Subject: Folding crop-spraying quadcopter, 10 litres

Hello,

We make farm sprayers and sell them from our catalogue to growers and contract sprayers. Many of them have small, steep or wet fields that a tractor can't enter. For these we want a battery quadcopter that carries 10 L (10 kg) of spray and folds for the drive to the field. We plan on 1,500 a year.

Folded, it has to fit a van rack bay 800 mm square and 700 mm high. With its battery in and the tank empty it may weigh 20 kg at most, as two people lift it out. Folding it and changing the battery must need no tools, and nobody should be able to touch a live contact while doing so.

With a full tank it should hover for six minutes and still have a fifth of its charge left. It should spray at least 3 L/min in all. It flies set rows by itself, so it must know its place and its height over the crop, and notice obstacles ahead and behind. It has to survive a 2 g landing with a full tank.

It will meet pesticide, liquid fertiliser, mud, sun and a wash-down every evening. The electronics are to be protected to IP67.

Two things are fixed. Our charging stations serve 44.4 V lithium packs, and our filling hoses have a rigid end 50 mm across that must go into the tank.

We are moulders and light metalworkers, and assemble by hand. We don't wind motors, and we have nobody to lay up composites.

Regards,
Product manager, field sprayers

**Design reasoning**

**Lifting 27 kg for six minutes**

I start from a mass budget: 12.25 kg of aircraft, 5.15 kg of battery and 10 kg of spray, 27.4 kg at take-off. Each rotor then lifts 27.4 × 9.81 / 4 = 67 N in hover.

Rotor diameter decides the battery. Ideal hover power is T^1.5/√(2ρA), which for a 758 mm rotor is 524 W. At 600 mm it would be 26% more. I estimate 87 A for the whole aircraft with the larger rotors, so twelve 14 Ah cells in series (44.4 V) give 14 × 0.8 / 87 × 60 = 7.7 minutes down to a fifth of charge. The 600 mm rotors would give 6.1, with nothing in hand for wind. I take 758 mm.

The motors sit 747.5 mm from the centre, so neighbouring rotors are 1,057 mm apart and their tips clear each other by about 300 mm. Each rotor is driven directly by a bought stator and magnet ring of 120 rpm/V, which gives 0.08 N m an ampere. Hover needs about 2.4 N m at 3,250 rpm against 3 N m rated. At 4,800 rpm thrust rises with the square of speed to 147 N, and torque to 5.2 N m against a 6 N m peak. That is 2.2 times the weight, enough to climb and steer. But 4,800 rpm already takes 40 V of back-EMF, so this reserve shrinks as the pack runs down.

The shaft runs in two 6902 bearings. A screw and washer at its foot take the thrust, and a circlip in the housing carries the rotor's weight on the ground.

**Blades and arms that fold**

Open, the motors span 1,152 mm, so fixed arms won't fit the 800 mm bay. Arms folded upward would put the motors at 535 + 395 = 930 mm, over the height limit. So each arm folds sideways by 136.5° about a vertical pivot 352 mm out, and the four outer arms close into a square.

The fold carries 147 N × 0.3955 m = 58 N m at full thrust. On a 5 mm pivot bolt alone the arm would be loose, and its two plastic bushes, 27 mm apart, would take 2.1 kN each on 5 × 4 mm: over 100 MPa, which crushes them. I put an open cradle on the inner arm and a matching half shell on the outer one. Together they form a barrel with a coarse thread, and a sleeve screws over it by hand. The tube is held at the cradle's root and again under the sleeve's cone, about 41 mm apart, so each place takes some 1.4 kN. The pivot bolt mainly guides.

The arms are bought carbon tubes, 35 and 33 mm with a 1.5 mm wall, cut to length; nobody has to lay anything up. Aluminium tubes of the same section would weigh about 0.45 kg more in all. The carbon's weakest place is the slot in the inner tube where the spray hose enters: 80 N m over a remaining modulus of about 950 mm³ gives 85 MPa on average. Woven carbon tube bears about 500, but the slot's round ends raise the stress several times, so slotted tubes have to pass bending and fatigue tests.

Each blade swings on an 8 mm pin held by two aluminium bars, and stows back along its arm. It is moulded in PA6-GF30. At an estimated 89 g it pulls about 3.5 kN at 4,800 rpm. Over the eye's (27 − 10) × 12 mm section that averages 17 MPa, and I reckon about four times as much at the edge of the bore. That is why the eye is so thick and has a steel-backed bush. Damp PA6-GF30 breaks at about 110 MPa; what heat, creep and thousands of starts leave of that isn't shown, and needs overspeed and endurance runs.

**Frame, battery and tank in one stack**

At the centre, two 2.5 mm plates of 6061-T6 lie 38 mm apart with the arm clamps between them. The arm's 96 N m becomes a pair of 2.4 kN forces in the plates. A cast hub would need a large tool and would bury the electronics; the plates are laser-cut flat, and the power board lifts out through the upper one.

The battery could sit on top, but its 70 mm on a 600 mm crown leaves just 30 mm for its tray, and puts 5 kg above the rotors' arms. I slide it in from the rear under the body instead, where a springy latch holds it. The live half of the connector is on the pack, with its contacts sunk out of reach. The bare blades are on the aircraft, which has no supply once the pack is out; only the charge in its capacitors has still to drain. That half floats in rubber grommets, and two guide pins meet first.

The tank hangs below, between the legs. It is rotomoulded HDPE with a 3 mm wall, because it is one closed vessel that must resist farm chemicals, and 1,500 a year don't need a blow-moulding tool. The sides of its hopper fall toward the outlet at 30° and more; the ledge round the hopper and the small floor at its foot are level and keep a film. The filler stands ahead of the battery bay, with a 68 mm bore for the 50 mm hose end. The price is balance: the liquid's middle is 44 mm forward, which moves the centre of mass by 10 × 44 / 27.4 = 16 mm and loads the front rotors 3% more.

Two bought diaphragm pumps, rated 2 L/min at 3 bar, feed two nozzles each. At 0.9 L/min a nozzle that is 3.6 L/min. The nozzles hang on stalks under the motors.

**Standing on rough ground**

The skids are 532 mm apart, carried by four legs of 16 × 2 mm aluminium tube, bent once on a 70 mm radius. At 2 g an even share is 134 N a leg. The mass isn't midway between the raked legs, so I allow 160 N on each rear one, 123 mm outside its upper cross bolt: 19.7 N m. With the bolt hole cut from the stretched and pressed sides, that makes about 110 MPa, against some 240 for 6061-T6. If one skid takes it all on a slope, it is about 220: too close, so the legs need a thicker wall at that bolt. Pins and pegs, not friction, keep the rails from turning under this load.

**What 1,500 a year asks of the pieces**

Small pieces repeat: 12,000 root clamp halves and 12,000 leg tees a year. Clamps, pods, motor bases and bells are die-cast in A380, then machined where bearings, screws or magnets seat. Hinges, tees and lock sleeves are moulded in PA6-GF30, body covers in PC-ABS, all with draft. The propeller bars are milled, since they carry the blades' pull and change easily if the rotor does. Controllers, radars, satellite receiver, radio, compass, camera and fittings are bought.

**Leads, assembly and service**

Power leads and spray hose run inside the arms and cross each fold in an open loop. The rubber bungs that close the tubes are slit, so they go on round leads that already have their plugs.

I clamp the inner arms between the plates, add shell and battery bay, then rails, legs and the tank with its units already on it. The outer arms are pinned next, and leads and hoses pulled through. Power board, deck and flight board drop in from above; then canopy and blades. For service, six screws free the canopy. The outlet cap unscrews to clean the strainer, once the suction hose is pulled from its elbow.

**Against the brief**

- 10 L payload: the tank is estimated at 10.5 L; to be tested.
- Folded size: met, about 665 × 690 mm over the stowed blades and 632 mm high.
- 20 kg with battery: met on the budget, 17.4 kg; the first aircraft must confirm it.
- No tools to fold or change the battery: met, by sleeves and latch.
- No live contact within reach: met at the pack, with contacts 3 mm down slots 2.4 mm wide; how fast the aircraft's capacitors drain is to be tested.
- Six minutes' hover: 7.7 estimated; to be tested.
- 3 L/min: met, 3.6 at 2.5 bar.
- Rows, height and obstacles: satellite receiver, ground radar and front and rear radars are fitted; their performance is to be tested.
- 2 g landing: about 110 MPa in the legs on both skids, but not shown on one, until their wall is thickened; the joints are to be tested.
- IP67 electronics: to be tested. The long foam joint under the canopy and the slit bungs are the likeliest leaks. The motors are open. The pumps' drivers and the flow meter, which hang outside, and the potted motor controllers in their drained pods have no IP67 rating named, and must be bought with one.
- Chemicals, sun and wash-down: to be tested, above all on the painted PC-ABS covers.
- 44.4 V: met, 12 × 3.7 V; which plug your charging stations have is still to be asked.
- 50 mm filling hose: met, 68 mm bore.
- 1,500 a year: the processes suit it; cost is not costed.

The weak spots are my choices. Four rotors can't spare one, so a failed motor brings it down. The flight board therefore keeps it inside a mapped boundary, at most 5 m over the crop and no faster than 5 m/s, and cuts the power to all rotors within half a second of losing its balance. In that time the three left could at worst throw the empty aircraft aslant at 3 × 147 / 17.4 = 25 m/s². The motors have no brake, so the rotors then run down: with about 0.006 kg m² each, they still have half their speed, and a quarter of their thrust, after 0.006 × 503 / 5.2 = 0.6 s. With that push, and without air drag, the aircraft would come down after 3.4 s. Its own speed takes it 5 × 3.4 = 17 m and the rotors 44 m, 61 m in all, or about 117 m down a slope of 50%. I set the boundary 120 m back from people, but 3 m to spare on an estimated inertia doesn't prove it: the measured run-down and a following wind must go into the sum. Such a boundary leaves a wide strip unsprayed, and in a small field beside a road perhaps all of it, unless people are kept away meanwhile. Whether your customers can do that is an open question to you; if not, the aircraft needs more rotors. Full thrust draws about 300 A through a 200 A fuse, from cells rated 14 × 20 = 280 A. That is over both ratings, and stays open: either the makers confirm such a burst, or the peak must come down. The flight board allows full thrust for three seconds in any minute, and otherwise holds the total draw to 87 × (3/2.4)^1.5 = 122 A, where the motors reach their rated torque; the pack switch bears 150 A continuously. That leaves 3/2.4 = 1.25 times the weight. The battery's board reports the draw, and the flight board gives up climb before balance. In flight nothing but that fuse disconnects a faulty pack, because a switch that opened would drop the aircraft. When the pack reports a fault, the flight board lands the aircraft at once, stops the rotors and then lets that switch open. It counts as landed when it no longer sinks though its rotors lift less than half its empty weight. There is no stop button: the radio disarms the motors, and pulling the battery isolates everything. But its handle lies between blade tips 300 mm apart, so on the ground the flight board also stops the rotors by itself, once the link has been silent for a second. The tank has no baffles, so slosh needs flight tests with it half full. The flight board's limits and stops are software that isn't in the model yet. Once written, they have to be tested on a tether before release, above all that half second and the rotors' run-down after it.

design.py (build123d, millimetres) builds the pieces and their assembly, and ends with product, the parts list, where each made piece names the folder of its shop programs. Its other words: bodies: what moves as one, the first standing still; joins: how the copies of a body hold; joints: a tree, each at 0 in the pose drawn; stops: copies that meet at the end of a range; followers: pushed along until they touch; cables: drawn only; order: each copy with the way it comes from, and how far; show: about six seconds of the product at work; limbs: a latch, tab or flap that bends as part of its piece; carries: the load of its use; yearly: how many are made in a year; spec: the ratings, loads, sizes and flows of such a product; drives: what moves each axis; tools: tool points with their payload; balances: it walks, flies, swims or balances. Part 1 of 5:

FILE: design.py
"""Folding 10-litre crop-spraying quadcopter, standing on its skids with arms and blades folded. The battery handle is the rear (-y)."""

import math
from functools import cache

from build123d import *


# Axes
ARM_Z = 535  # arm and rail axes over the floor
MOTOR_R = 747.5
PIVOT_R, PIVOT_OFF, FOLD = 352, 24, 136.5  # fold pivot along and beside the arm, and the fold's angle
OUTER_LENGTH = MOTOR_R - PIVOT_R
BLADE_PIVOT, BLADE_STOW = 30, 4  # stowed blades lean together by this angle
DRAFT, SHUT_OFF = 1, 4  # on a moulding's walls, and on the flanks of a notch, where the mould's halves shut on each other
CLAMP_GAP = 0.8  # between the halves of a split clamp

# Body
PLAN = [(54, 139.5), (122, 72), (108.5, 56)]  # a quarter of the outline: end, ear, waist
PLAN_RADII = [16, 7, 7]
END_Y = PLAN[0][1]
FACE_R = (PLAN[0][0] + END_Y) / math.sqrt(2)  # the slanted faces that the arms leave
WALL = 2.5
INSIDE_R, ROOT_FILLET = WALL / 2, 0.8  # in a moulding's inside corners, and at the roots of its ribs and bosses
FLOOR_Z, CHINE_Z, RIM_Z, CHINE_IN = 507, 538, 554.5, 7
GASKET_T, GASKET_W, GASKET_GAP = 3, 3.2, 2  # closed-cell foam, squeezed by a third
CANOPY_Z = RIM_Z + GASKET_GAP
CROWN_Z, CROWN_R = 596, 1400
CROWN = [(0, 0), (35, 1), (64, 5), (85, 15), (104, 26), (130, 34)]  # across, and fall from the crown
CANOPY_EDGE = 4
HUMP_HALF, HUMP_REAR, HUMP_CORNER, HUMP_RISE, HUMP_FADE, HUMP_BLEND = 65, -50, 36, 5, 105, 7
CANOPY_SCREWS = [(sx * x, y) for sx in (1, -1) for x, y in ((63.5, 117), (100, 0), (63.5, -117))]
PORT_R, PORT_PAD_R, GROMMET_BORE, GROMMET_SQUEEZE = 20.5, 25.5, 34.2, 0.5
RADAR_W, RADAR_Z0, RADAR_Z1, RADAR_NECK = 98, 529, 578, 64
RADAR_T, RADAR_GAP = 3.4, 1.2  # the panel stands off the wall, and the canopy drops in behind it
GATE_PAD = (28, 4.5)  # width and height of a flat behind the front radar: the canopy's gate is cut off at its top, clear of the gasket

# Centre frame
PLATE_T = 2.5
ROOT_HALF, ROOT_BOLT, ROOT_WEB, ROOT_BOSS, ROOT_EDGE, ROOT_SHELL_D = 19, 21.5, 4, 9, 5, 39.4
ROOT_R, ROOT_SPAN = 95, 46  # the middle of each clamp, and from bolt to bolt along the arm
ROOT_PEG_X, ROOT_PEG, ROOT_PEG_HOLE = -22, (4.9, 1.4), 5  # a peg in each seat sets the roll and the reach of the arm
ROOT_PIP_X, ROOT_PIP, ROOT_PIP_HOLE = 17, (4, 2), 4.2  # two pips locate each clamp on its plate
LOWER_PLATE_Z, UPPER_PLATE_Z = ARM_Z - ROOT_HALF - PLATE_T, ARM_Z + ROOT_HALF
FRAME_TOP = UPPER_PLATE_Z + PLATE_T
CLINCH_HOLE = {3: 4.2, 4: 5.4}  # for self-clinching nuts and standoffs
BAY_SCREWS, BAY_RING_SEAT = [(sx * 93.5, sy * 36) for sx in (1, -1) for sy in (1, -1)], (7.6, 1.15)  # an O-ring of 1.5 round each screw
SHELL_SCREWS = [(sx * 62, sy * 109) for sx in (1, -1) for sy in (1, -1)]  # beyond the arms' notches, they hold the shell's ends up against the gasket
LEAD_HOLES, LEAD_HOLE_D = [(-48, 117), (-24, 118), (24, 118), (48, 117)], 16  # plugs and lugs pass them before the split grommets go in
VENT_AT, VENT_D = (30, -108), 6  # the barometer breathes through it
LATCH_SCREWS, LATCH_BOSS_H = [(-8, -79), (8, -79)], 8.5
CAMERA_Y = 127
CAMERA_SCREWS = [(-7, CAMERA_Y - 4), (7, CAMERA_Y - 4)]
POWER_BOARD_HALF, POWER_BOARD_CUT = 52, 24
ARM_PLUG_R, ARM_PIN_PITCH, ARM_PIN_HOLE = 38, 11, 4.6
ARM_SOCKET, ARM_PLUG_H, ARM_PLUG_REACH, ARM_PLUG_DEPTH = (10.5, 21, 13), 10, 9, 8  # XT90, upright: the plug lifts straight out
LEAD_NOTCH = (22, 69)  # width and reach along the arm: its leads are laid back into it while the power board passes
TERMINALS, TERMINAL_W, TERMINAL_H, TERMINAL_PITCH, TERMINAL_HOLE = [(-8.5, 34), (8.5, 34)], 13, 9, 3, 1.6
LUG_T, LUG_D, LUG_REACH, MAIN_LEAD_D = 2, 8.5, 27, 8.5
POWER_BOARD_SCREWS = [(sx * 46, sy * 14) for sx in (1, -1) for sy in (1, -1)]
THROTTLE_SOCKET, PUMP_SOCKET_X, SENSOR_SOCKET_X, RIBBON_SOCKET_Y = (47, -14.5), 36.5, 46, -46
RADAR_SOCKETS = [(23, 43.5), (-23, -43.5)]
BOARD_T, STANDOFF_H = 1.6, 8  # a standoff counts from the far face of its plate
POWER_BOARD_Z = LOWER_PLATE_Z + STANDOFF_H
DAMPERS, DAMPER_H, DAMPER_HOLE = [(sx * 62, sy * 22) for sx in (1, -1) for sy in (1, -1)], 9, 6
DECK_SIZE, DECK_T, DECK_Z = (138, 66), 2, FRAME_TOP + DAMPER_H
FLIGHT_BOARD, FLIGHT_RIBBON, LINK_SOCKETS, PACK_LINK_SOCKET = (70, 60), (6, -24), [(-18, 24), (-18, -24)], (30.5, 9)
FLIGHT_BOARD_SCREWS = [(sx * 31, sy * 26) for sx in (1, -1) for sy in (1, -1)]
FLIGHT_BOARD_Z = DECK_Z + STANDOFF_H
MODULE_Y = 92

# Arms
INNER_D, OUTER_D, TUBE_WALL = 35, 33, 1.5
INNER_START, SOCKET_START, SOCKET_END = 64, -55, -17  # the socket and all hinge sizes count from the pivot's station
SOCKET_D, CRADLE_END, CRADLE_TIP_D, CONE_START = 40, 59, 38.6, 42
COLLAR_BACK, COLLAR_FACE, COLLAR_SIDE, COLLAR_H = -15, -1, 25, 22
FORK_GAP, KNUCKLE_D, BUSH_FLANGE, BUSH_LENGTH = 33.4, 13, 1, 4
CRADLE_LAND = (5, 13)  # here the cradle holds the outer tube without play
KNUCKLE_HALF = FORK_GAP / 2 - BUSH_FLANGE
LOCK_D, LOCK_PITCH, LOCK_START, LOCK_TURNS, LOCK_FLANK = 43, 6, 16, 4, 30
SLEEVE_BORE, SLEEVE_ROOT, SLEEVE_RELIEF, SLEEVE_THREAD_END, SLEEVE_GROOVE_TIP = 40.3, 43, 43.2, 22.5, 1.8
SLEEVE_D, SLEEVE_LENGTH, SLEEVE_FLUTES, SLEEVE_CONE, SLEEVE_LIP = 47.5, 51, 18, 30.5, 48
SLEEVE_LEAD_IN = 1.5  # a countersink to the thread's root, so that its first turn starts blunt
SLEEVE_LOCKED, SLEEVE_PARKED = 15, 63  # locked, the cones meet with 4 to spare at the sleeve's mouth and lip
LINK_RING, LINK_EDGE, LINK_RIVET_X, LINK_RIVET_Y, STUB_RIVET_X = 4, 7.5, 48, 19.2, -38
AERIAL_X, AERIAL_D, AERIAL_TOP, AERIAL_SEAT_D, AERIAL_SEAT_H = -12, 21.5, 74, 28, 32
WHIP_X, WHIP_END = -10, -112
REST_X, REST_SCREW, REST_END, REST_T = -8, (-11.3, -21.5), -72, 3
REST_RIB, REST_BEND = 2.5, 2  # the bar springs down by this angle under the keel
REST_ROOT, REST_TONGUE, REST_RIDGE, REST_FLANK, REST_RAMP, REST_TIP = -26, (22, 34), 1.2, 35, 20, 1.8  # the tongue counts along the pod
HOSE_D, HOSE_SLOT, INNER_SLOT_R, OUTER_SLOT_X = 8, 40, 222, -96  # the hose runs inside the arm
BUNG_START, BUNG_LENGTH, BUNG_SQUEEZE, BUNG_SLIT = INNER_START + 12, 18, 1.2, 1  # sunk in the tube, which leaves the leads room to bend
BUNG_LEADS = [(5.5, 6, 4.2), (-5.5, 6, 4.2), (-7, -7, 2.2), (0, 11, 1.8), (7, -7, 1.8)]  # across, up and diameter: supply, return, throttle, aerial, whip
RAIL_CLAMP_SPAN, RAIL_CLAMP_D, RAIL_CLAMP_H, RAIL_CLAMP_FLANGE, CAP_HOLE = (150, 190), 40, 11, 26.6, (4.9, 1.5)
RAIL_CLAMP_SCREWS = [(r, side * 22) for r in (157, 183.5) for side in (1, -1)]
RAIL_PEG_Y, RAIL_PEG, RAIL_PEG_HOLE = 96, (5.8, 1.9), 6  # a peg in each seat keeps the rail from turning

# Drive unit
POD_D, POD_TOP, POD_HALF, POD_NOSE, POD_KEEL, KEEL_HALF = 95, 36, 27, 54, -22, 12
POD_BACK, POD_SOCKET_END, POD_RIVET_X, POD_SEAT, POD_PILOT_D = -40, -66, -54, 34.5, 88
POD_CHINE, POD_UNDER, NOSE_BOTTOM, STALK_BOSS_END, STALK_TAP_DEPTH = 7, 31.5, 19, -36, 15
MOTOR_SCREWS = [(sx * 14, sy * 34) for sx in (1, -1) for sy in (1, -1)]
PHASE_HOLE_X, PHASE_HOLE_D = -33.5, 9
ESC_SIZE, ESC_Z, ESC_SCREWS, ESC_TAP = (25, 42, 24), 20.5, [(-5, -12), (-5, 12)], 7  # it stands with its heat plate on the finned wall of the nose
POD_BOW, POD_DRAIN = (38, 39.3, 40), (-25, 4)  # the bow at keel, chine and top; the drain's place and diameter
BEARING_ID, BEARING_OD, BEARING_W = 15, 28, 7  # 6902
BEARING_Z = (38, 56)
BEARING_TOP, SHAFT_END, SHAFT_WASHER_T = BEARING_Z[1] + BEARING_W, BEARING_Z[0] - 0.15, 1.6  # the shaft's screw seats on the shaft, and never squeezes the balls
CIRCLIP_T, CIRCLIP_SLOT, CIRCLIP_GROOVE = 1.2, 1.3, 29.4  # DIN 472, 28
STATOR_D, STATOR_BORE, STATOR_Z, STATOR_H, STATOR_SLOTS = 83, 52, 49, 18, 36
MAGNET_D, AIR_GAP, POLES = 90, 0.4, 42
BASE_RIM, BASE_BOSS_TOP, BASE_TOP = 39, 44, 65
BELL_BOTTOM, BELL_TOP, BELL_HUB_Z = 40, 75, 68.5
SHAFT_HEAD_D, SHAFT_HEAD_H, PILOT_D, PILOT_H = 19, 2, 9, 5
BAR_LENGTH, BAR_W, LOWER_BAR_T, UPPER_BAR_T, BAR_GAP, BAR_SINK = 82, 22, 4, 5, 13, 3
BAR_SCREWS = [(sx * 5.5, sy * 13) for sx in (1, -1) for sy in (1, -1)]
BAR_POST_W, BAR_HOLE, BAR_BORES = 6, 3.4, (6, 10)
PIN_D, PIN_PRESS, PIN_PLAY, PIN_HEAD, PIN_SEAT, PIN_TAP_DEPTH = 8, 0.04, 0.04, (11, 0.9), (12, 1), 12  # a blade's pin, which both bars carry
BLADE_WASHER_T, BLADE_PLAY, BLADE_RING, RING_GROOVE = 0.4, 0.2, (14, 1.5), (2, 1)  # an O-ring under the upper bar keeps the friction that holds a stowed blade
UPPER_BAR_Z = BELL_TOP + LOWER_BAR_T + BAR_GAP
# A thick eye round a steel-backed bush: 31 MPa at its bore under the 1.6 kN of hover, 67 under the 3.5 kN of 4800 rpm
BLADE_ROOT_D, BLADE_ROOT_T, BLADE_BUSH_D = 27, BAR_GAP - BLADE_PLAY - 2 * BLADE_WASHER_T, 10
BLADE_CORE_R, BLADE_CORES, BLADE_CORE_H = 9.7, [4, 4, *[2] * 7, 4], 4.6  # core pins round each face keep the eye free of voids; none lies in the two sections that carry the pull
BLADE_Z = BELL_TOP + LOWER_BAR_T + BLADE_WASHER_T + BLADE_ROOT_T / 2
# along the blade: leading edge, trailing edge, pitch angle, thickness, thickness at the edges
# A tenth of the chord thick, so that it neither twists off nor flutters below 5300 rpm
BLADE_ROWS = [(3, 12.5, -12.5, 0, 6.3, 6.2), (13, 13, -13, 1.5, 6.3, 5.8), (25, 15, -16, 5.5, 6.4, 3.6), (40, 19.5, -24.5, 10.5, 6.4, 1.3), (57, 23.5, -34, 15.5, 6.4, 1), (76, 26, -39, 18, 6.4, 1),
              (100, 25.5, -37, 17, 6.2, 1), (130, 24.5, -33, 15, 5.8, 1), (170, 23, -28, 13, 5.2, 0.9), (210, 21.5, -23, 11.5, 4.6, 0.9), (255, 20, -18, 10.5, 3.9, 0.8), (300, 18.5, -14, 9.5, 2.9, 0.8), (349, 16.5, -10, 9, 1.7, 0.8)]
BLADE_CAMBER = 0.025
STALK_D, STALK_LENGTH, STALK_STUDS, STALK_THREAD, STALK_RELIEF = 12, 130, (10, 16), 8, (6.2, 2)
STALK_HEAD_D, STALK_HEAD_H = 16, 30
JAM_NUT_H = 4  # locks the nozzle with its fan across the track
NOZZLE_TOP = STALK_BOSS_END - STALK_LENGTH - STALK_RELIEF[1] - JAM_NUT_H
NOZZLE_BODY_H, NOZZLE_TAP, NOZZLE_INLET = 34, 12, (-4, 14)
UNION_AT, UNION_SLOPE, UNION_LENGTH, HOSE_BEND = (-33, NOZZLE_INLET[1], -44), 32, 39, 25
PUSH_IN = {8: (18.5, 13.8, 24), 10: (21, 16.8, 27)}  # push-in fittings by tube size: depth of insertion, body, and from the middle to the mouth

# Landing gear
GEAR_D, GEAR_WALL, SKID_WALL = 16, 2, 1.5
RAIL_X, RAIL_HALF, LEG_Y = 141, 105, 50
SKID_X, SKID_HALF, FOOT_D, FOOT_LENGTH, FOOT_END, FOOT_EDGE = 266, 226, 27, 114, 4, 2
SKID_Y = 50
SKID_Z = FOOT_D / 2
KNEE_X, KNEE_Z, KNEE_R = 176, 205, 70
TEE_D, TEE_LENGTH, TEE_BRANCH, TEE_ANGLE, TEE_SLIT, LEG_STOP = 21, 29, 31, 84.8, 1.6, 9
TEE_SCREWS, TEE_LUG, TEE_BOSS, TEE_BORE, TEE_FLOOR = [(-13, 15), (15.5, 14)], 4.5, 9, 16.1, 8.7
TEE_BOLT_AT, TEE_PAD, TEE_HOLE, LEG_END_HOLE = (LEG_STOP + TEE_BRANCH) / 2, 11, 3.4, 4  # a cross bolt ties each leg into its tees
TEE_PINS, TEE_PIN = (-8, 8), (4, 24)  # two spring pins tie each tee to its rail or skid, so that the gear stands stiff sideways
COLLAR_Z, LEG_COLLAR, LEG_COLLAR_D, LEG_COLLAR_H = 230, 22, 21, 18
COLLAR_BOLT, COLLAR_EAR, COLLAR_BOSS, COLLAR_SLIT, BOLT_HOLE, RIVET_HOLE = 14, 4.3, 10, 1.6, 5.5, 3.3  # the bolt passes beside the leg
STRAP_T, STRAP_W = 2, 16
TAB_T, TAB_W = 2.5, 30

# Tank
TANK_WALL, TANK_EDGE = 3, 7
TANK_BOTTOM, EAR_Z0, EAR_Z1, TANK_TOP = 190, 248, 268, 346
TANK_PLAN = [(115, -155), (157, -112), (157, 149), (98, 248)]
EAR_X, EAR_HOLE, EAR_SEAT, LIMITER_FLANGE = 142, 8, 269, 1.5
FILLER_Y, FILLER_D, FILLER_TOP, FILLER_CAP_D = 197, 80, 446, 94
NECK_PITCH, NECK_WALL, NECK_H, NECK_NOSE, NECK_THREAD_END, NECK_FLANGE, NECK_TONGUE, NECK_STEP = 3, 6, 25, 0.5, 17, 3, 2.5, 4
CAP_SKIRT, CAP_LAND, CAP_RELIEF, CAP_RELIEF_DEPTH, SEAL_T, SEAL_GAP = 18, 0.3, 6.5, 0.5, 3, 2.5  # the seal is caught in the relief behind the thread
FILLER_RIM, SUMP_RIM, CAP_WING = 1.5, 3.5, (10, 38, 10)  # a narrow rim seals at a hand's torque; the grip wings run from, to, and high
TANK_SHOULDER = 41
SUMP_Y, SUMP_D, SUMP_END, SUMP_BOSS, SUMP_PORT, SUMP_PORT_PITCH = 50, 44, TANK_BOTTOM - NECK_H, 10, 13.16, 1.337  # G1/4
HOPPER_FLOOR, HOPPER_RIM = (58, 30, 16), (105, 128, 40)  # half width, half length and corner: the floor falls to the sump at 30 degrees and more, and the units hang under the ledge round it
ELBOW_DROP, ELBOW_REACH, ELBOW_TURN = 15.5, 28, 225
PUMP_X, PUMP_Y, PUMP_FEET, PUMP_HEAD_Y, PUMP_HEAD_HALF = (58, -62), -112, [(sx * 26, y) for sx in (1, -1) for y in (-26, 14)], 40, 20
PUMP_AXIS, PUMP_BELL_Y, PORT_DROP = 22, -33, 36
PUMP_SPIGOT = PUMP_HEAD_HALF + PUSH_IN[10][0] + 2  # a fitting goes on to its stop, and leaves room to press its collar
LEDGE_X, METER_Y, METER_FEET, METER_HALF = 128, 29, [(-13.5, -22), (13.5, 22)], 30
COMPASS_Y, COMPASS_FEET = 45, [(-10, -21), (10, 21)]  # far from the main leads, the pumps and the motors
GROUND_RADAR_AT, GROUND_RADAR_FEET = (0, 210), [(-38, 0), (38, 0)]
LEVEL_SENSOR_AT, LEVEL_SENSOR_FEET = (-42, SUMP_Y), [(0, -17), (0, 17)]
UNIT_FOOT_T, INSERT_LENGTH = 3, 8
UNIT_HOLE = 6  # the units' feet are opened to this, under flanged M4 screws: the tank's shrinkage moves its inserts by up to 1.4 against each other
CLIP_BORE, CLIP_T, CLIP_W, CLIP_REACH = 3.5, 1.5, 10, 9.5
TOP_CLIPS, LEDGE_CLIP_Y = [(54, 70), (50, -90), (58, 170)], 125  # where the leads are held on each side: the pump's twice, then the sensors'
LEAD_PLUG, LEAD_STUD = (10.5, 24), (8, 6)  # M8 x 1 round connector: diameter and length of the plug, and of its stud on a unit
HOSE_TEE_Y, HOSE_TEE_R, HOSE_TEE_LUG = (30, -40), 7, 13

# Battery and bay
PACK_W, PACK_H, PACK_CORNER, PACK_WALL = 166, 70, 9, 2
BAY_T, BAY_BOTTOM, BAY_HALF, BAY_REAR, BAY_FRONT, BAY_FLANGE = 2, 428.5, 84.4, -132, 127, 101
PACK_Z = BAY_BOTTOM + BAY_T + PACK_H / 2
PACK_TOP = PACK_Z + PACK_H / 2
GUIDE_X, GUIDE_SPAN, GUIDE_W, GUIDE_PLAY = 60, (-105, 104), 2.2, 0.8  # two ribs under the shell catch the pack in a knock
TOP_PAD, TOP_PAD_AT, SIDE_PAD, SIDE_PAD_AT = (12, 150, 9), (40, 5), (8, 190, 2), (-10, PACK_Z - 22)  # slip-faced foam, squeezed by three tenths, presses the pack onto the bay's floor and centres it
PACK_REAR, PACK_LENGTH, CAP_DEPTH, FRONT_CAP_DEPTH, PACK_LEAD_IN = -124, 214, 18, 20, (3, 8)
PACK_FACE = PACK_REAR - CAP_DEPTH
PACK_SCREWS = [(sx * 77.2, sz * 29.2) for sx in (1, -1) for sz in (1, -1)]
CELL_SIZE, CELL_X, CELL_LAYERS, VOLTS = (72, 205, 9.5), 36.5, 6, 44.4
CELL_TAB, TAB_SLOT, TAB_LAND = (22, 3.2, 0.3), (24, 1.2), (24, 6)  # the tabs pass through the tab board, and are folded over and soldered on its lands
TAB_BOARD, TAB_BOARD_GAP, TAB_TONGUE, TAP_SOCKET, TAP_SUPPLY = (144, 56), 1, (80.2, 17), (-76.4, 3.5), (-76.4, -12)  # its tongue carries the sockets, in the channel beside the cells
TAB_COVER, TAB_WINDOW = (136, 56, 2), (64, 8)
SOCKET_BODY, SOCKET_FLANGE, SOCKET_SCREWS = (56, 18, 14), (82, 26, 3), [(-35, 0), (35, 0)]  # the live half, with its contacts sunk out of reach
PLUG_BODY, PLUG_SCREWS, PLUG_GASKET_T, PLUG_GAP = (60, 24, 8.5), [(-22, 0), (22, 0)], 3, 2
PLUG_BOSS_D, FLOAT_BORE, FLOAT_HOLE, FLOAT_D, FLOAT_LIP, FLOAT_SQUEEZE = 6, 7, 12, 16, 1.5, 0.2  # the plug floats in two grommets: 0.5 each way freely, and 1 more on the rubber
PLUG_BOSS_H, PLUG_WASHER = BAY_T + 2 * FLOAT_LIP, (15, 1.2)
CONTACT_X, CONTACT, GUIDE_PINS, GUIDE_PIN = (-14, -8, 8, 14), (1.6, 12, 12), [(-22, 4), (22, 4)], (5, 17)  # the pins meet first, and only with the pack right way up
BUFFERS, BUFFER_D, BUFFER_H = [(-54, -15), (54, -15)], 15, 15
FUSE_X, FUSE_TABS, FUSE_TAB_T, STRAP_LUG_T, FUSE_WASHER_T = -58, 30, 0.8, 2, 1.2
HOLDER_T, HOLDER_SEAT, HOLDER_STUD, HOLDER_SCREWS, HOLDER_BOSS_H = 3, 3.5, 10, [(-11, 0), (11, 0)], 6  # each stud clamps strap and fuse on its own metal seat
SUNK_HEAD = 6.72  # ISO 10642 M3
SWITCH_SIZE, SWITCH_Z, SWITCH_SCREWS, SWITCH_SOCKET, DATA_SOCKET, SUPPLY_SOCKET = (7.5, 44, 80), -165, (-30, 30), (-36, 19), (55, -11), (22, 19)
BUTTON_X, BUTTON_SIZE, LAMPS_X, PANEL_Z, KEYPAD_FOOT = -21, (12, 7), (-2, 7, 16, 25), -10, 31
PACK_BOARD, PACK_BOARD_DEPTH, PACK_BOARD_SCREWS, BALANCE_SOCKET = (124, 50), 6, [(-44, -10), (44, -10)], (0, 19)
HANDLE_HALF, HANDLE_W, HANDLE_T, HANDLE_REACH, HANDLE_Z, HANDLE_OUT = 74, 16, 9, 43, 23, 6
HANDLE_LUG_X, HANDLE_LUG_W, HANDLE_BARREL, HANDLE_GAP = 34, 12, 7.4, 1.2  # an O-ring of 1.5 is squeezed in the gap, and holds the handle where it is put
HANDLE_PIN, PIN_KNURL, HANDLE_HOLE = (4, 45), (4.08, 11), 4.3  # a solid pin: its knurled end grips the lug, and the handle turns on the rest
LATCH_W, LATCH_T, LATCH_TIP_T, LATCH_HOOK, LATCH_LEAN, LATCH_NOTCH, LATCH_SINK = 30, 3, 2.2, 3.2, 8, 10, 3  # the hook is undercut: a pull draws it in
CAP_SLOTS, CAP_SLOT = [(sx * 77, y) for sx in (1, -1) for y in (9, -9)], (3.6, 13, 1)


LOW = (Align.CENTER, Align.CENTER, Align.MIN)
SLOPE = math.tan(math.radians(DRAFT))
ALONG_X, FLIP = Rot(0, 90, 0), Rot(180, 0, 0)
X, Y, Z, BACK, LEFT, DOWNWARD = (1, 0, 0), (0, 1, 0), (0, 0, 1), (0, -1, 0), (-1, 0, 0), (0, 0, -1)


def section(points):
    """A polygon; a third number rounds that corner."""
    with BuildSketch() as shape:
        Polygon(*[p[:2] for p in points], align=None)
        for x, y, radius in (p for p in points if len(p) > 2):
            fillet(vertices().sort_by_distance((x, y, 0))[0], radius)
    return shape.sketch


def turned(points, axis=Axis.Z):
    """A solid of revolution through (radius, station) points."""
    plane = Plane((0, 0, 0), x_dir=(0, 1, 0), z_dir=(0, 0, -1)) if axis == Axis.X else Plane.XZ
    return Solid.revolve(plane * section(points).face(), 360, axis)


def post(x, y, z0, z1, d, draft=DRAFT):
    """A round boss or core pin of diameter d at z0, which tapers toward z1."""
    way = Plane((x, y, z0), z_dir=(0, 0, 1 if z1 > z0 else -1))
    return Solid.make_cone(d / 2, d / 2 - abs(z1 - z0) * math.tan(math.radians(draft)), abs(z1 - z0), way) if draft else Solid.make_cylinder(d / 2, abs(z1 - z0), way)


def boss(x, y, z0, z1, d):
    """A drafted boss that stands on the wall at z0, with a fillet at its root."""
    r, h = d / 2, abs(z1 - z0)
    foot = r + ROOT_FILLET + 0.1
    return turned([(0, -1), (foot, -1), (foot, 0), (r, 0, ROOT_FILLET), (r - h * SLOPE, h), (0, h)]).moved(Plane((x, y, z0), z_dir=(0, 0, z1 - z0)).location)


def coved(room):
    """The room of a tray that is open at z = 0, with all its corners rounded."""
    return room.fillet(INSIDE_R, [edge for edge in room.edges() if edge.bounding_box().max.Z > 1])


def block(x0, x1, y0, y1, z0, z1):
    return Solid.make_box(x1 - x0, y1 - y0, z1 - z0, Plane((x0, y0, z0)))


def outline(corners, radii, inset=0.0, z=0.0):
    """An anticlockwise polygon with rounded corners, moved in by inset, as a face at height z."""
    edges, arcs = [], []
    radii = radii if isinstance(radii, list) else [radii] * len(corners)
    for k, radius in enumerate(radii):
        before, here, after = (Vector(*corners[i % len(corners)], z) for i in (k - 1, k, k + 1))
        a, b = (here - before).normalized(), (after - here).normalized()
        side, turn = math.copysign(1, a.cross(b).Z), math.acos(a.dot(b))
        left_a, left_b = Vector(-a.Y, a.X), Vector(-b.Y, b.X)
        middle = (left_a + left_b).normalized()
        radius = max(radius - side * inset, 0.6)
        centre = here + middle * ((inset + side * radius) / math.cos(turn / 2))
        arcs.append([centre - v * (side * radius) for v in (left_a, middle, left_b)])
    for arc, following in zip(arcs, arcs[1:] + arcs[:1]):
        edges += [Edge.make_three_point_arc(*arc), Edge.make_line(arc[2], following[0])]
    return Face(Wire(edges))


def drafted(corners, radii, z0, z1, inset=0.0, draft=DRAFT):
    """The rounded polygon at z0, drawn to z1 with its walls leaning in by draft."""
    lean = abs(z1 - z0) * math.tan(math.radians(draft))
    radii = [max(r, inset + lean + 0.6) for r in (radii if isinstance(radii, list) else [radii] * len(corners))]
    return Solid.extrude_taper(outline(corners, radii, inset, z0), (0, 0, z1 - z0), draft) if z1 > z0 and draft > 0 else Solid.make_loft([outline(corners, radii, inset, z0).outer_wire(), outline(corners, radii, inset + lean, z1).outer_wire()], True)


def oblong(x0, x1, y0, y1):
    return [(x0, y0), (x1, y0), (x1, y1), (x0, y1)]


def polar(r, across, angle):
    return tuple((Rot(0, 0, angle) * Pos(r, across)).position)[:2]


ARM_ANGLES = [45 + 90 * k for k in range(4)]
ROOT_BOLTS = [polar(r, side * ROOT_BOLT, a) for a in ARM_ANGLES for r in (ROOT_R - ROOT_SPAN / 2, ROOT_R + ROOT_SPAN / 2) for side in (1, -1)]
ROOT_PIPS = [polar(ROOT_R + side * ROOT_PIP_X, 0, a) for a in ARM_ANGLES for side in (1, -1)]
POWER_BOARD_CORNERS = [polar(POWER_BOARD_HALF, side * (POWER_BOARD_HALF - POWER_BOARD_CUT), a) for a in (0, 90, 180, 270) for side in (-1, 1)]
BODY_CORNERS = [(sx * x, sy * y) for sx, sy in ((1, 1), (-1, 1), (-1, -1), (1, -1)) for x, y in PLAN[:: -sx * sy]]
BODY_RADII = [r for way in (-1, 1, -1, 1) for r in PLAN_RADII[::way]]


# ---- Body ----


def crown(lower, rise=0.0):
    """All that lies under the canopy's doubly curved top; rise lifts it toward the rear, for the hump."""
    sections = []
    for y in (-160, -80, 0, 80, 160):
        top = CROWN_Z - lower - y * y / (2 * CROWN_R) + rise * (HUMP_FADE - y) / (HUMP_FADE - HUMP_REAR)
        arch = Edge.make_spline([Vector(-x, y, top - fall) for x, fall in CROWN[:0:-1]] + [Vector(x, y, top - fall) for x, fall in CROWN])
        corners = [arch @ 1, Vector(CROWN[-1][0], y, FLOOR_Z), Vector(-CROWN[-1][0], y, FLOOR_Z), arch @ 0]
        sections.append(Wire([arch, *(Edge.make_line(a, b) for a, b in zip(corners, corners[1:]))]))
    return Solid.make_loft(sections)


def canopy_form(inset):
    """The canopy's outside, or with an inset its room."""
    hump_plan = [(-HUMP_HALF, HUMP_REAR + 8), (0, HUMP_REAR - 1), (HUMP_HALF, HUMP_REAR + 8), (HUMP_HALF - 3, HUMP_FADE + 14), (3 - HUMP_HALF, HUMP_FADE + 14)]
    hump_radii = [HUMP_CORNER, 220, HUMP_CORNER, 12, 12]
    with BuildPart() as form:
        sides = Solid.make_loft([outline(BODY_CORNERS, BODY_RADII, inset + lean, z).outer_wire() for lean, z in ((0, CANOPY_Z - (1 if inset else 0)), (1.5, CROWN_Z + 4))], True)
        add(sides & crown(inset))
        fillet(form.faces().sort_by(Axis.Z)[-1].edges(), CANOPY_EDGE - inset)
        hump = Solid.make_loft([outline(hump_plan, hump_radii, 0.7 * inset + i, z).outer_wire() for i, z in ((-16.5, CROWN_Z - 26), (12, CROWN_Z + 10))], True) & crown(inset, HUMP_RISE)
        add(hump.fillet(HUMP_BLEND - inset, hump.faces().sort_by(Axis.Z)[-1].edges()) & block(-END_Y, END_Y, -END_Y, HUMP_FADE + 8, CROWN_Z - 14, CROWN_Z + 10))
    return form.part


def gate_pad(depth):
    """Upright on the front wall's rim; depth runs into the wall."""
    with BuildPart() as pad:
        with BuildSketch(Plane((0, END_Y, CANOPY_Z), x_dir=X, z_dir=BACK)):
            Trapezoid(*GATE_PAD, 45, align=(Align.CENTER, Align.MIN))
        extrude(amount=depth)
    return pad.part


@cache
def make_canopy():
    with BuildPart() as canopy:
        add(canopy_form(0))
        webs = [drafted(oblong(x - 8 * (x < 0), x + 8 * (x > 0), -2.6, 2.6), 1, FRAME_TOP, CROWN_Z, 0, -0.6) for x, y in CANOPY_SCREWS if y == 0]  # tie the side bosses to the wall
        room = canopy_form(WALL).cut(*[post(x, y, FRAME_TOP, CROWN_Z + 8, 9.6, -0.6) for x, y in CANOPY_SCREWS], *webs)
        roots = [edge for edge in room.edges() for x, y in CANOPY_SCREWS if y and math.dist((x, y), tuple(edge @ 0.5)[:2]) < 5.5 and (edge @ 0).Z > CANOPY_Z]
        add(room.fillet(ROOT_FILLET, roots), mode=Mode.SUBTRACT)
        add(gate_pad(WALL / 2))
        add([post(x, y, FRAME_TOP + WALL, CROWN_Z + 8, 6, -0.6) for x, y in CANOPY_SCREWS], mode=Mode.SUBTRACT)  # screw wells
        add([post(x, y, FRAME_TOP - 1, FRAME_TOP + 4, 3.4, 0) for x, y in CANOPY_SCREWS], mode=Mode.SUBTRACT)
    return canopy.part


def port_shape(radius, r0, r1, top, draft=DRAFT):
    """A U round an arm's axis, open upward, from r0 to r1 along the arm."""
    side, drop = polar(radius, 0, draft)
    mouth = side + (top - ARM_Z + drop) * math.tan(math.radians(draft))
    with BuildPart() as port:
        with BuildSketch(Plane.YZ.offset(r0)):
            with BuildLine():
                ThreePointArc((-side, ARM_Z - drop), (0, ARM_Z - radius), (side, ARM_Z - drop))
                Polyline((side, ARM_Z - drop), (mouth, top), (-mouth, top), (-side, ARM_Z - drop))
            make_face()
        extrude(amount=r1 - r0)
    return port.part


@cache
def shell_form(inset):
    """The lower shell's outside, or with an inset its room."""
    top, radii = RIM_Z + (1 if inset else 0), [r + 4 if r < 10 and k % 6 in (1, 4) else r for k, r in enumerate(BODY_RADII)]
    upright = (RIM_Z - CHINE_Z) * SLOPE
    levels = [(inset + CHINE_IN - 0.25 * inset, FLOOR_Z + inset), (inset + upright, CHINE_Z), (inset, top)]
    with BuildPart() as form:
        add(Solid.make_loft([outline(BODY_CORNERS, radii if z < CHINE_Z else BODY_RADII, i, z).outer_wire() for i, z in levels], True))
        lean = Plane((FACE_R + 0.3 - inset, 0, RIM_Z), z_dir=(-1, 0, SLOPE))
        pad = port_shape(PORT_PAD_R - inset, FACE_R - 14, FACE_R + 2, top).split(lean)  # an upright pad round each arm
        if inset:
            fillet(form.edges().group_by(Axis.Z)[0], INSIDE_R)
            pad = pad.fillet(ROOT_FILLET, pad.faces().sort_by(Axis.X)[-1].edges().sort_by(Axis.Z)[:-1])
        add([pad.rotate(Axis.Z, angle) for angle in ARM_ANGLES])
    return form.part


def arm_notch():
    return port_shape(PORT_R, FACE_R - 12, FACE_R + 4, RIM_Z + 2, SHUT_OFF)


def radar_notch():
    """In the front wall; the radar's neck lies on its floor."""
    with BuildPart() as notch:
        with BuildSketch(Plane((0, END_Y + 4, CHINE_Z + 1), x_dir=X, z_dir=BACK)):
            Trapezoid(RADAR_NECK + 3.1, 20, 90 + SHUT_OFF, align=(Align.CENTER, Align.MIN))
        extrude(amount=12)
    return notch.part


def guide_rib():
    """Hangs under the floor, with a fillet at its root and a ramp at each end."""
    (rear, front), tip = GUIDE_SPAN, PACK_TOP + GUIDE_PLAY
    foot = GUIDE_W / 2 + ROOT_FILLET + 0.1
    with BuildPart() as rib:
        with BuildSketch(Plane.XZ.offset(-front)):
            add(section([(0, tip), (GUIDE_W / 2 - (FLOOR_Z - tip) * SLOPE, tip), (GUIDE_W / 2, FLOOR_Z, ROOT_FILLET), (foot, FLOOR_Z), (foot, FLOOR_Z + 1), (0, FLOOR_Z + 1)]))
            mirror(about=Plane.YZ)
        extrude(amount=front - rear)
        split(bisect_by=Plane((0, rear, FLOOR_Z), z_dir=(0, 1, 3)))
        split(bisect_by=Plane((0, front, FLOOR_Z), z_dir=(0, -1, 1)))
    return rib.part


@cache
def make_lower_shell():
    with BuildPart() as shell:
        add(shell_form(0))
        add(shell_form(WALL), mode=Mode.SUBTRACT)
        add([boss(x, y, FLOOR_Z + WALL, LOWER_PLATE_Z, 9.5) for x, y in BAY_SCREWS + SHELL_SCREWS] + [boss(x, y, FLOOR_Z + WALL, FLOOR_Z + LATCH_BOSS_H, 6.4) for x, y in LATCH_SCREWS])
        add([guide_rib().moved(Pos(x, 0)) for x in (-GUIDE_X, GUIDE_X)])
        add([post(x, y, FLOOR_Z, FLOOR_Z + LATCH_BOSS_H - 1.2, 2.3, 0) for x, y in LATCH_SCREWS], mode=Mode.SUBTRACT)  # pilots for tapping screws
        add([arm_notch().rotate(Axis.Z, a) for a in ARM_ANGLES] + [radar_notch().rotate(Axis.Z, a) for a in (0, 180)], mode=Mode.SUBTRACT)
        for places, d in ((BAY_SCREWS + SHELL_SCREWS, 4.5), (LEAD_HOLES, LEAD_HOLE_D), (CAMERA_SCREWS, 3.4), ([VENT_AT], VENT_D)):
            add([post(x, y, FLOOR_Z - 1, LOWER_PLATE_Z + 0.5 if d == 4.5 else FLOOR_Z + WALL + 0.2, d, 0) for x, y in places], mode=Mode.SUBTRACT)
        add([post(x, y, FLOOR_Z, FLOOR_Z + BAY_RING_SEAT[1], BAY_RING_SEAT[0], 0) for x, y in BAY_SCREWS], mode=Mode.SUBTRACT)
    return shell.part


def make_gasket():
    with BuildPart() as gasket:
        with BuildSketch():
            add(outline(BODY_CORNERS, BODY_RADII))
            add(outline(BODY_CORNERS, BODY_RADII, GASKET_W), mode=Mode.SUBTRACT)
        extrude(amount=GASKET_T)
    return gasket.part


def make_arm_grommet():
    """Squeezed between an inner tube and the shell's notch; its lips lie on both sides of the wall."""
    with BuildPart() as grommet:
        add(port_shape(PORT_R + GROMMET_SQUEEZE, FACE_R - WALL, FACE_R, RIM_Z, SHUT_OFF))
        add(port_shape(PORT_R + 2, FACE_R, FACE_R + 3, RIM_Z))
        add(port_shape(PORT_R + 1.5, FACE_R - 5, FACE_R - WALL, RIM_Z - 1.2, SHUT_OFF))
        add(turned([(0, FACE_R + 2), (19.6, FACE_R + 2), (19, FACE_R + 6), (0, FACE_R + 6)], Axis.X).moved(Pos(0, 0, ARM_Z)))
        with Locations(Pos(FACE_R, 0, ARM_Z) * ALONG_X):
            Cylinder(GROMMET_BORE / 2, 30, mode=Mode.SUBTRACT)
    return grommet.part


def make_lower_plate():
    with BuildPart() as plate:
        with BuildSketch():
            add(outline(BODY_CORNERS, BODY_RADII, CHINE_IN + 1.5))
            with Locations(*ROOT_BOLTS, *BAY_SCREWS, *SHELL_SCREWS):
                Circle(CLINCH_HOLE[4] / 2, mode=Mode.SUBTRACT)
            with Locations(*POWER_BOARD_SCREWS):
                Circle(CLINCH_HOLE[3] / 2, mode=Mode.SUBTRACT)
            with Locations(*ROOT_PIPS):
                Circle(ROOT_PIP_HOLE / 2, mode=Mode.SUBTRACT)
            with Locations((0, -106)):
                RectangleRounded(76, 24, 8, mode=Mode.SUBTRACT)
            with Locations((0, END_Y - 10)):
                RectangleRounded(108, 80, 8, mode=Mode.SUBTRACT)  # way for the leads
            with Locations((0, -78)):
                RectangleRounded(40, 22, 8, mode=Mode.SUBTRACT)
            with Locations((74, 0), (-74, 0)):
                RectangleRounded(24, 40, 8, mode=Mode.SUBTRACT)
            Circle(32, mode=Mode.SUBTRACT)
        extrude(amount=PLATE_T)
    return plate.part


def make_upper_plate():
    with BuildPart() as plate:
        with BuildSketch():
            add(outline(BODY_CORNERS, BODY_RADII, GASKET_W + 0.5))
            with Locations(*ROOT_BOLTS):
                Circle(4.5 / 2, mode=Mode.SUBTRACT)
            with Locations(*ROOT_PIPS):
                Circle(ROOT_PIP_HOLE / 2, mode=Mode.SUBTRACT)
            with Locations(*CANOPY_SCREWS):
                Circle(CLINCH_HOLE[3] / 2, mode=Mode.SUBTRACT)
            with Locations(*DAMPERS):
                Circle(DAMPER_HOLE / 2, mode=Mode.SUBTRACT)
            with Locations((0, END_Y), (0, -END_Y)):
                RectangleRounded(RADAR_NECK + 12, 44, 5, mode=Mode.SUBTRACT)  # round the radars
            add(outline(POWER_BOARD_CORNERS, 3, -2.2), mode=Mode.SUBTRACT)  # the power board lifts out through it
            RectangleRounded(52, 132, 8, mode=Mode.SUBTRACT)  # way for the leads
            for angle in ARM_ANGLES[:2]:
                RectangleRounded(2 * LEAD_NOTCH[1], LEAD_NOTCH[0], 4, angle, mode=Mode.SUBTRACT)
        extrude(amount=PLATE_T)
    return plate.part


def make_root_clamp():
    """Half of a split clamp; the tube lies along x, the plate on its back."""
    half, low, end = ROOT_SPAN / 2, CLAMP_GAP / 2, ROOT_BOLT + ROOT_EDGE
    with BuildPart() as clamp:
        Cylinder(ROOT_SHELL_D / 2, ROOT_SPAN, rotation=(0, 90, 0))
        add(block(-half, half, -end, end, low, ROOT_HALF), mode=Mode.INTERSECT)
        add(drafted(oblong(-half - ROOT_EDGE, half + ROOT_EDGE, -end, end), ROOT_EDGE, low, low + WALL, 0, 1.5))  # flange
        for x in (-half, half):
            add(drafted(oblong(x - ROOT_WEB / 2, x + ROOT_WEB / 2, -ROOT_BOLT, ROOT_BOLT), 1.4, low, ROOT_HALF, -0.4, 1.5))
            add([post(x, side * ROOT_BOLT, low, ROOT_HALF, ROOT_BOSS + 0.5, 1.5) for side in (1, -1)])
        Cylinder(INNER_D / 2, 2 * ROOT_SPAN, rotation=(0, 90, 0), mode=Mode.SUBTRACT)
        add(post(ROOT_PEG_X, 0, INNER_D / 2 + 0.2, INNER_D / 2 - ROOT_PEG[1], ROOT_PEG[0], 3))
        add([post(side * ROOT_PIP_X, 0, ROOT_HALF, ROOT_HALF + ROOT_PIP[1], ROOT_PIP[0], 3) for side in (1, -1)])
        add([post(x, side * ROOT_BOLT, 0, ROOT_HALF + 1, 5.2, 1.2) for x in (-half, half) for side in (1, -1)], mode=Mode.SUBTRACT)
    return clamp.part


def make_tube_bung():
    """Shuts an inner tube round its leads, which are laid in through slits that the squeeze closes; z runs into the tube, y up."""
    r = INNER_D / 2 - TUBE_WALL
    with BuildPart() as bung:
        add(turned([(0, 0), (r + BUNG_SQUEEZE, 0), (r + BUNG_SQUEEZE - 0.3, BUNG_LENGTH - 2), (r - 0.5, BUNG_LENGTH), (0, BUNG_LENGTH)]))
        with BuildSketch():
            for across, up, d in BUNG_LEADS:
                with Locations(Pos(across, up) * Rot(0, 0, math.degrees(math.atan2(up, across)))):
                    Circle(d / 2)
                    Rectangle(r, BUNG_SLIT, align=(Align.MIN, Align.CENTER))
        extrude(amount=BUNG_LENGTH, mode=Mode.SUBTRACT)
    return bung.part


def make_deck():
    with BuildPart() as deck:
        with BuildSketch():
            RectangleRounded(*DECK_SIZE, 9)
            with Locations(*DAMPERS):
                Circle(DAMPER_HOLE / 2, mode=Mode.SUBTRACT)
            with Locations(*FLIGHT_BOARD_SCREWS):
                Circle(CLINCH_HOLE[3] / 2, mode=Mode.SUBTRACT)
            RectangleRounded(96, 36, 8, mode=Mode.SUBTRACT)
        extrude(amount=DECK_T)
    return deck.part


def circuit_board(shape, screws, *pins):
    """pins: the places and the diameter of each set of large solder holes."""
    with BuildPart() as board:
        with BuildSketch():
            add(shape)
            for places, d in ((screws, 3.2), *pins):
                with Locations(*places):
                    Circle(d / 2, mode=Mode.SUBTRACT)
        extrude(amount=BOARD_T)
    return board.part


ARM_PINS = [polar(ARM_PLUG_R, side * ARM_PIN_PITCH / 2, a) for a in ARM_ANGLES for side in (-1, 1)]
TERMINAL_GRID = [(TERMINAL_PITCH * (i - 1.5), TERMINAL_PITCH * (j - 1.5)) for i in range(4) for j in range(4)]
TERMINAL_PINS = [(x + dx, y + dy) for x, y in TERMINALS for dx, dy in TERMINAL_GRID]


def make_power_board():
    return circuit_board(outline(POWER_BOARD_CORNERS, 3), POWER_BOARD_SCREWS, (ARM_PINS, ARM_PIN_HOLE), (TERMINAL_PINS, TERMINAL_HOLE))


def make_flight_board():
    return circuit_board(outline(oblong(-FLIGHT_BOARD[0] / 2, FLIGHT_BOARD[0] / 2, -FLIGHT_BOARD[1] / 2, FLIGHT_BOARD[1] / 2), 3), FLIGHT_BOARD_SCREWS)


# ---- Arms: x along the arm from the pivot's station, +y the side that it folds to ----


def helix_ridge(root, crest, tip, turns):
    """A right-handed trapezoidal ridge about z, from the +x side at z = 0."""
    base = tip / 2 + (crest - root) * math.tan(math.radians(LOCK_FLANK))
    section = Face(Wire.make_polygon([(root, 0, -base), (crest, 0, -tip / 2), (crest, 0, tip / 2), (root, 0, base)]))
    return Solid.sweep(section, Edge.make_helix(LOCK_PITCH, LOCK_PITCH * turns, root), is_frenet=True)


@cache
def lock_thread():
    """The ridges of the lock thread, 43 x 6, from the +y side."""
    ridge = helix_ridge(SOCKET_D / 2 - 0.5, LOCK_D / 2 - 0.1, 1.4, LOCK_TURNS)
    return ridge.moved(Plane((LOCK_START, 0, 0), x_dir=(0, 1, 0), z_dir=(1, 0, 0)).location)


def cone_radius(x):
    """The taper on which the lock sleeve draws cradle and link onto the outer tube."""
    return SOCKET_D / 2 - (SOCKET_D - CRADLE_TIP_D) / 2 * (x - CONE_START) / (CRADLE_END - 1 - CONE_START)


def lock_barrel(start):
    """The threaded and tapered barrel that cradle and link make together."""
    barrel = turned([(0, start), (SOCKET_D / 2, start), (SOCKET_D / 2, CONE_START), (CRADLE_TIP_D / 2, CRADLE_END - 1), (CRADLE_TIP_D / 2 - 0.6, CRADLE_END), (0, CRADLE_END)], Axis.X)
    return barrel.fuse(lock_thread())


def fork_way(x0, x1, half=FORK_GAP / 2 - 0.1):
    """The U that the outer tube swings into."""
    out = 60
    with BuildPart() as way:
        with BuildSketch(Plane.YZ.offset(x0)):
            with BuildLine():
                ThreePointArc((0, half), (-half, 0), (0, -half))
                Polyline((0, -half), (out, -half - 0.6), (out, half + 0.6), (0, half))
            make_face()
        extrude(amount=x1 - x0)
    return way.part


@cache
def fork_room():
    """The U, the gap between the fork's cheeks, and the room for the link's knuckle."""
    with BuildPart() as room:
        add(fork_way(COLLAR_BACK - 1, 0))
        add([block(COLLAR_BACK - 2, 1, -30, 0, -30, 30), turned([(0, -20), (SOCKET_D / 2 - 0.1, -20), (SOCKET_D / 2 - 0.1, 1), (0, 1)], Axis.X)], mode=Mode.SUBTRACT)
        add([fork_way(COLLAR_FACE, CRADLE_LAND[0]), fork_way(*CRADLE_LAND, OUTER_D / 2), fork_way(CRADLE_LAND[1], CRADLE_END + 5)])
        with BuildSketch():
            with Locations((0, PIVOT_OFF + 8)):
                SlotCenterToCenter(16, KNUCKLE_D + 1, rotation=90)
        extrude(amount=FORK_GAP / 2 - 0.5, both=True)
    return room.part

def stub_bore():
    mouth = [(0, SOCKET_START - 30), (INNER_D / 2 + 1, SOCKET_START - 30), (INNER_D / 2 + 1, SOCKET_START), (INNER_D / 2 + 0.4, SOCKET_START + 0.7)]
    return turned([*mouth, (INNER_D / 2 + 0.05, SOCKET_END), (16.1, SOCKET_END), (15.9, COLLAR_FACE - 3, INSIDE_R), (13, COLLAR_FACE - 3), (13, COLLAR_FACE), (0, COLLAR_FACE)], Axis.X)


LUG_CORNERS = [(COLLAR_BACK, -COLLAR_SIDE), (COLLAR_FACE, -COLLAR_SIDE), (COLLAR_FACE, -9), (10.5, 12), (10.5, 32), (COLLAR_BACK, 32)]
LUG_RINGS, LUG_SPOKES, LUG_RIB, LUG_RIM, LUG_POCKET_DEPTH = ((10, 16.5), (5.3, 8.6)), (150, 195, 240, 285, 330), 1.4, 2.2, 2.8

COLLAR_CORES = [(oblong(-12.5, -3.5, -22.8, -9), 1.5), ([(-8.3, -22.8), (-3.5, -22.8), (-3.5, -7.5), (-12.5, -7.5), (-12.5, -18.3), (-8.3, -18.3)], -1.5), (oblong(-12.5, -4.5, 7, 10.5), -15)]  # outline and floor


def lug_pockets():
    """The fork's cheeks are ribbed: two rings round the pivot, and spokes across them."""
    with BuildSketch() as pockets:
        with Locations((0, PIVOT_OFF)):
            for inner, outer in LUG_RINGS:
                Circle(outer)
                Circle(inner, mode=Mode.SUBTRACT)
            Polygon((0, 0), *[polar(40, 0, angle) for angle in LUG_SPOKES], align=None, mode=Mode.INTERSECT)
            for angle in LUG_SPOKES:
                Rectangle(40, LUG_RIB, rotation=angle, align=(Align.MIN, Align.CENTER), mode=Mode.SUBTRACT)
        add(outline(LUG_CORNERS, 4, LUG_RIM), mode=Mode.INTERSECT)
        with Locations((AERIAL_X, 0)):
            Circle(AERIAL_SEAT_D / 2 + 0.3, mode=Mode.SUBTRACT)
        offset(amount=-0.5)
        offset(amount=0.5)  # rounds their corners
    return pockets.sketch


def aerial_seat_root():
    """The fillet between the aerial's seat and the socket, on the side where the collar doesn't cover it."""
    with BuildPart() as root:
        with Locations(Pos(AERIAL_X, 0, 0) * ALONG_X):
            Cylinder(SOCKET_D / 2, 2 * AERIAL_SEAT_D)
        add(post(AERIAL_X, 0, 0, AERIAL_SEAT_H, AERIAL_SEAT_D))
        fillet(root.edges().filter_by(GeomType.BSPLINE), INSIDE_R)
        split(bisect_by=Plane.YZ.offset(AERIAL_X), keep=Keep.BOTTOM)
    return root.part


@cache
def make_hinge_stub():
    with BuildPart() as stub:
        collar = [drafted(LUG_CORNERS, [1.5, 1.5, 3, 6, 5, 4], 0, way * COLLAR_H, -0.3, 0.75) for way in (1, -1)]  # with the fork, drawn from the parting both ways
        add(turned([(0, SOCKET_START), (SOCKET_D / 2 - 0.5, SOCKET_START), (SOCKET_D / 2, SOCKET_START + 1), (SOCKET_D / 2, CRADLE_LAND[1]), (0, CRADLE_LAND[1])], Axis.X).rotate(Axis.X, 90))
        add(collar)
        barrel = stub.faces().filter_by(GeomType.CYLINDER).filter_by(lambda face: face.radius > SOCKET_D / 4)
        fillet(barrel.edges().filter_by(lambda edge: edge.geom_type not in (GeomType.LINE, GeomType.CIRCLE)), INSIDE_R)  # the roots of socket and cradle
        add(lock_barrel(CRADLE_LAND[1]))
        with BuildSketch(Plane.XY.offset(-30)):  # the cradle's flanks end short of the barrel's side
            Polygon((9, 8.5), (CONE_START, 8), (CRADLE_END - 6, 6.5), (CRADLE_END - 2, 4), (CRADLE_END + 1, -2), (CRADLE_END + 1, 30), (9, 30), align=None)
        extrude(amount=60, mode=Mode.SUBTRACT)
        add(collar)
        add(post(AERIAL_X, 0, 0, AERIAL_SEAT_H, AERIAL_SEAT_D))
        add(aerial_seat_root())
        add(post(WHIP_X, 0, 0, -COLLAR_H, 14))
        for way in (1, -1):
            extrude(Pos(0, 0, way * COLLAR_H) * lug_pockets(), amount=LUG_POCKET_DEPTH, dir=(0, 0, -way), mode=Mode.SUBTRACT)
        add([fork_room(), stub_bore()], mode=Mode.SUBTRACT)
        crest = Solid.make_cylinder(SOCKET_D / 2 - 0.4, 40, Plane.YZ.offset(AERIAL_X - 20))  # the aerial stands on it
        seat = post(AERIAL_X, 0, 14, AERIAL_SEAT_H + 1, AERIAL_D, -0.6).cut(crest)
        add(seat.fillet(INSIDE_R, seat.edges().filter_by(GeomType.BSPLINE)), mode=Mode.SUBTRACT)
        add(post(AERIAL_X, 0, 10, SOCKET_D / 2, 6, 0), mode=Mode.SUBTRACT)  # aerial lead
        add(post(WHIP_X, 0, -10, -COLLAR_H - 1, 8.1, 0), mode=Mode.SUBTRACT)
        add(post(0, PIVOT_OFF, -COLLAR_H - 1, COLLAR_H + 1, 5.1, 0), mode=Mode.SUBTRACT)
        add(post(STUB_RIVET_X, 0, -10, -SOCKET_D / 2 - 1, RIVET_HOLE, 0), mode=Mode.SUBTRACT)
        add(post(*REST_SCREW, -COLLAR_H - 1, -0.5, 2.6, 0.6), mode=Mode.SUBTRACT)  # pilot for a tapping screw
        add([post(COLLAR_FACE - 3.3, y, -COLLAR_H - 0.1, 4 - COLLAR_H, 3.4, 1.5) for y in (-4.4, 3.6)], mode=Mode.SUBTRACT)  # core out the corners beside the whip
        walls = [Solid.make_cylinder(SOCKET_D / 2 - 1.4, 30, Plane.YZ.offset(-20)), post(AERIAL_X, 0, 0, AERIAL_SEAT_H, AERIAL_SEAT_D + 0.3)]
        add([drafted(corners, 1, math.copysign(COLLAR_H + 0.1, floor), floor).cut(*walls) for corners, floor in COLLAR_CORES], mode=Mode.SUBTRACT)
    return stub.part


def link_eye():
    return turned([(0, -30), (13, -30), (13, COLLAR_FACE), (12.5, COLLAR_FACE + 1), (12.4, LINK_RING), (0, LINK_RING)], Axis.X)


def link_rivet_seat():
    """Countersunk at 120 degrees."""
    return turned([(0, -5), (1.65, -5), (1.65, -0.85), (3.1, 0), (3.1, 40), (0, 40)]).moved(Pos(LINK_RIVET_X, LINK_RIVET_Y, 0) * Rot(-90, 0, 0))


@cache
def make_hinge_link():
    half, back = FORK_GAP / 2 - 0.4, COLLAR_FACE + 0.1
    with BuildPart() as link:
        add(lock_barrel(LINK_RING - 1))
        add(block(0, CRADLE_END + 1, LINK_EDGE, 30, -half, half), mode=Mode.INTERSECT)
        with Locations(Pos(LINK_RING, 0, 0) * ALONG_X):
            Cylinder(OUTER_D / 2 + 0.05, CRADLE_END, align=LOW, mode=Mode.SUBTRACT)
        add(turned([(0, back), (half, back), (half, LINK_RING), (0, LINK_RING)], Axis.X))  # end ring
        for way in (1, -1):  # web and knuckle
            add([drafted(oblong(back + 0.1, LINK_RING - 0.1, 2, PIVOT_OFF), 0.6, 0, way * KNUCKLE_HALF), post(0, PIVOT_OFF, 0, way * KNUCKLE_HALF, KNUCKLE_D)])
        seat = [(3.5, KNUCKLE_HALF - BUSH_LENGTH), (3.5, KNUCKLE_HALF), (6, KNUCKLE_HALF), (6.2, 20), (0, 20)]
        bush_room = turned([(0, 0), (2.9, 0), (3.1, KNUCKLE_HALF - BUSH_LENGTH), *seat])
        add([bush_room.moved(Pos(0, PIVOT_OFF) * side) for side in (Location(), FLIP)] + [link_eye(), link_rivet_seat()], mode=Mode.SUBTRACT)
    return link.part


SLEEVE_PHASE = (LOCK_START - SLEEVE_PARKED) % LOCK_PITCH  # where the groove passes its +x side


@cache
def sleeve_blank():
    """z runs outward along the tube from the sleeve's mouth; the cone behind the thread squeezes the cradle."""
    outer, shoulder = SLEEVE_D / 2, SLEEVE_LENGTH - 10
    cone = [(cone_radius(SLEEVE_LOCKED + z), z) for z in (SLEEVE_LIP, SLEEVE_CONE)]
    with BuildPart() as blank:
        with BuildSketch(Plane.XZ):
            Polygon((SLEEVE_BORE / 2 + 0.15, SLEEVE_LEAD_IN), (SLEEVE_BORE / 2 + 0.15 + SLEEVE_LEAD_IN, 0), (outer, 0), (outer - 0.4, shoulder), (outer - 2, SLEEVE_LENGTH - 1), (outer - 3, SLEEVE_LENGTH), (OUTER_D / 2 + 0.15, SLEEVE_LENGTH), (OUTER_D / 2 + 0.15, SLEEVE_LIP),
                    *cone, (SOCKET_D / 2 + 0.03, SLEEVE_CONE), align=None)
        revolve(axis=Axis.Z)
        with PolarLocations(outer + 3.5, SLEEVE_FLUTES, 180 / SLEEVE_FLUTES):
            with Locations(Pos(0, 0, 3) * Rot(0, -1, 0)):
                Cylinder(4, SLEEVE_LENGTH, align=LOW, mode=Mode.SUBTRACT)
    return blank.part


@cache
def make_lock_sleeve():
    # Thread and relief are cut on the lathe instead of moulded on an unscrewing core
    turn = helix_ridge(SLEEVE_BORE / 2 - 0.2, SLEEVE_ROOT / 2, SLEEVE_GROOVE_TIP, 1)
    with BuildPart() as sleeve:
        add(sleeve_blank())
        for k in range(-1, LOCK_TURNS):
            add(turn.moved(Pos(0, 0, SLEEVE_PHASE + k * LOCK_PITCH)), mode=Mode.SUBTRACT)
        add(post(0, 0, SLEEVE_THREAD_END, SLEEVE_CONE, SLEEVE_RELIEF, 0), mode=Mode.SUBTRACT)
    return sleeve.part


def neighbour_pod():
    """Where the folded neighbouring pod lies, seen from this hinge."""
    return Pos(-PIVOT_R, 0) * Rot(0, 0, -90) * Pos(PIVOT_R, PIVOT_OFF) * Rot(0, 0, FOLD) * Pos(OUTER_LENGTH, -PIVOT_OFF)
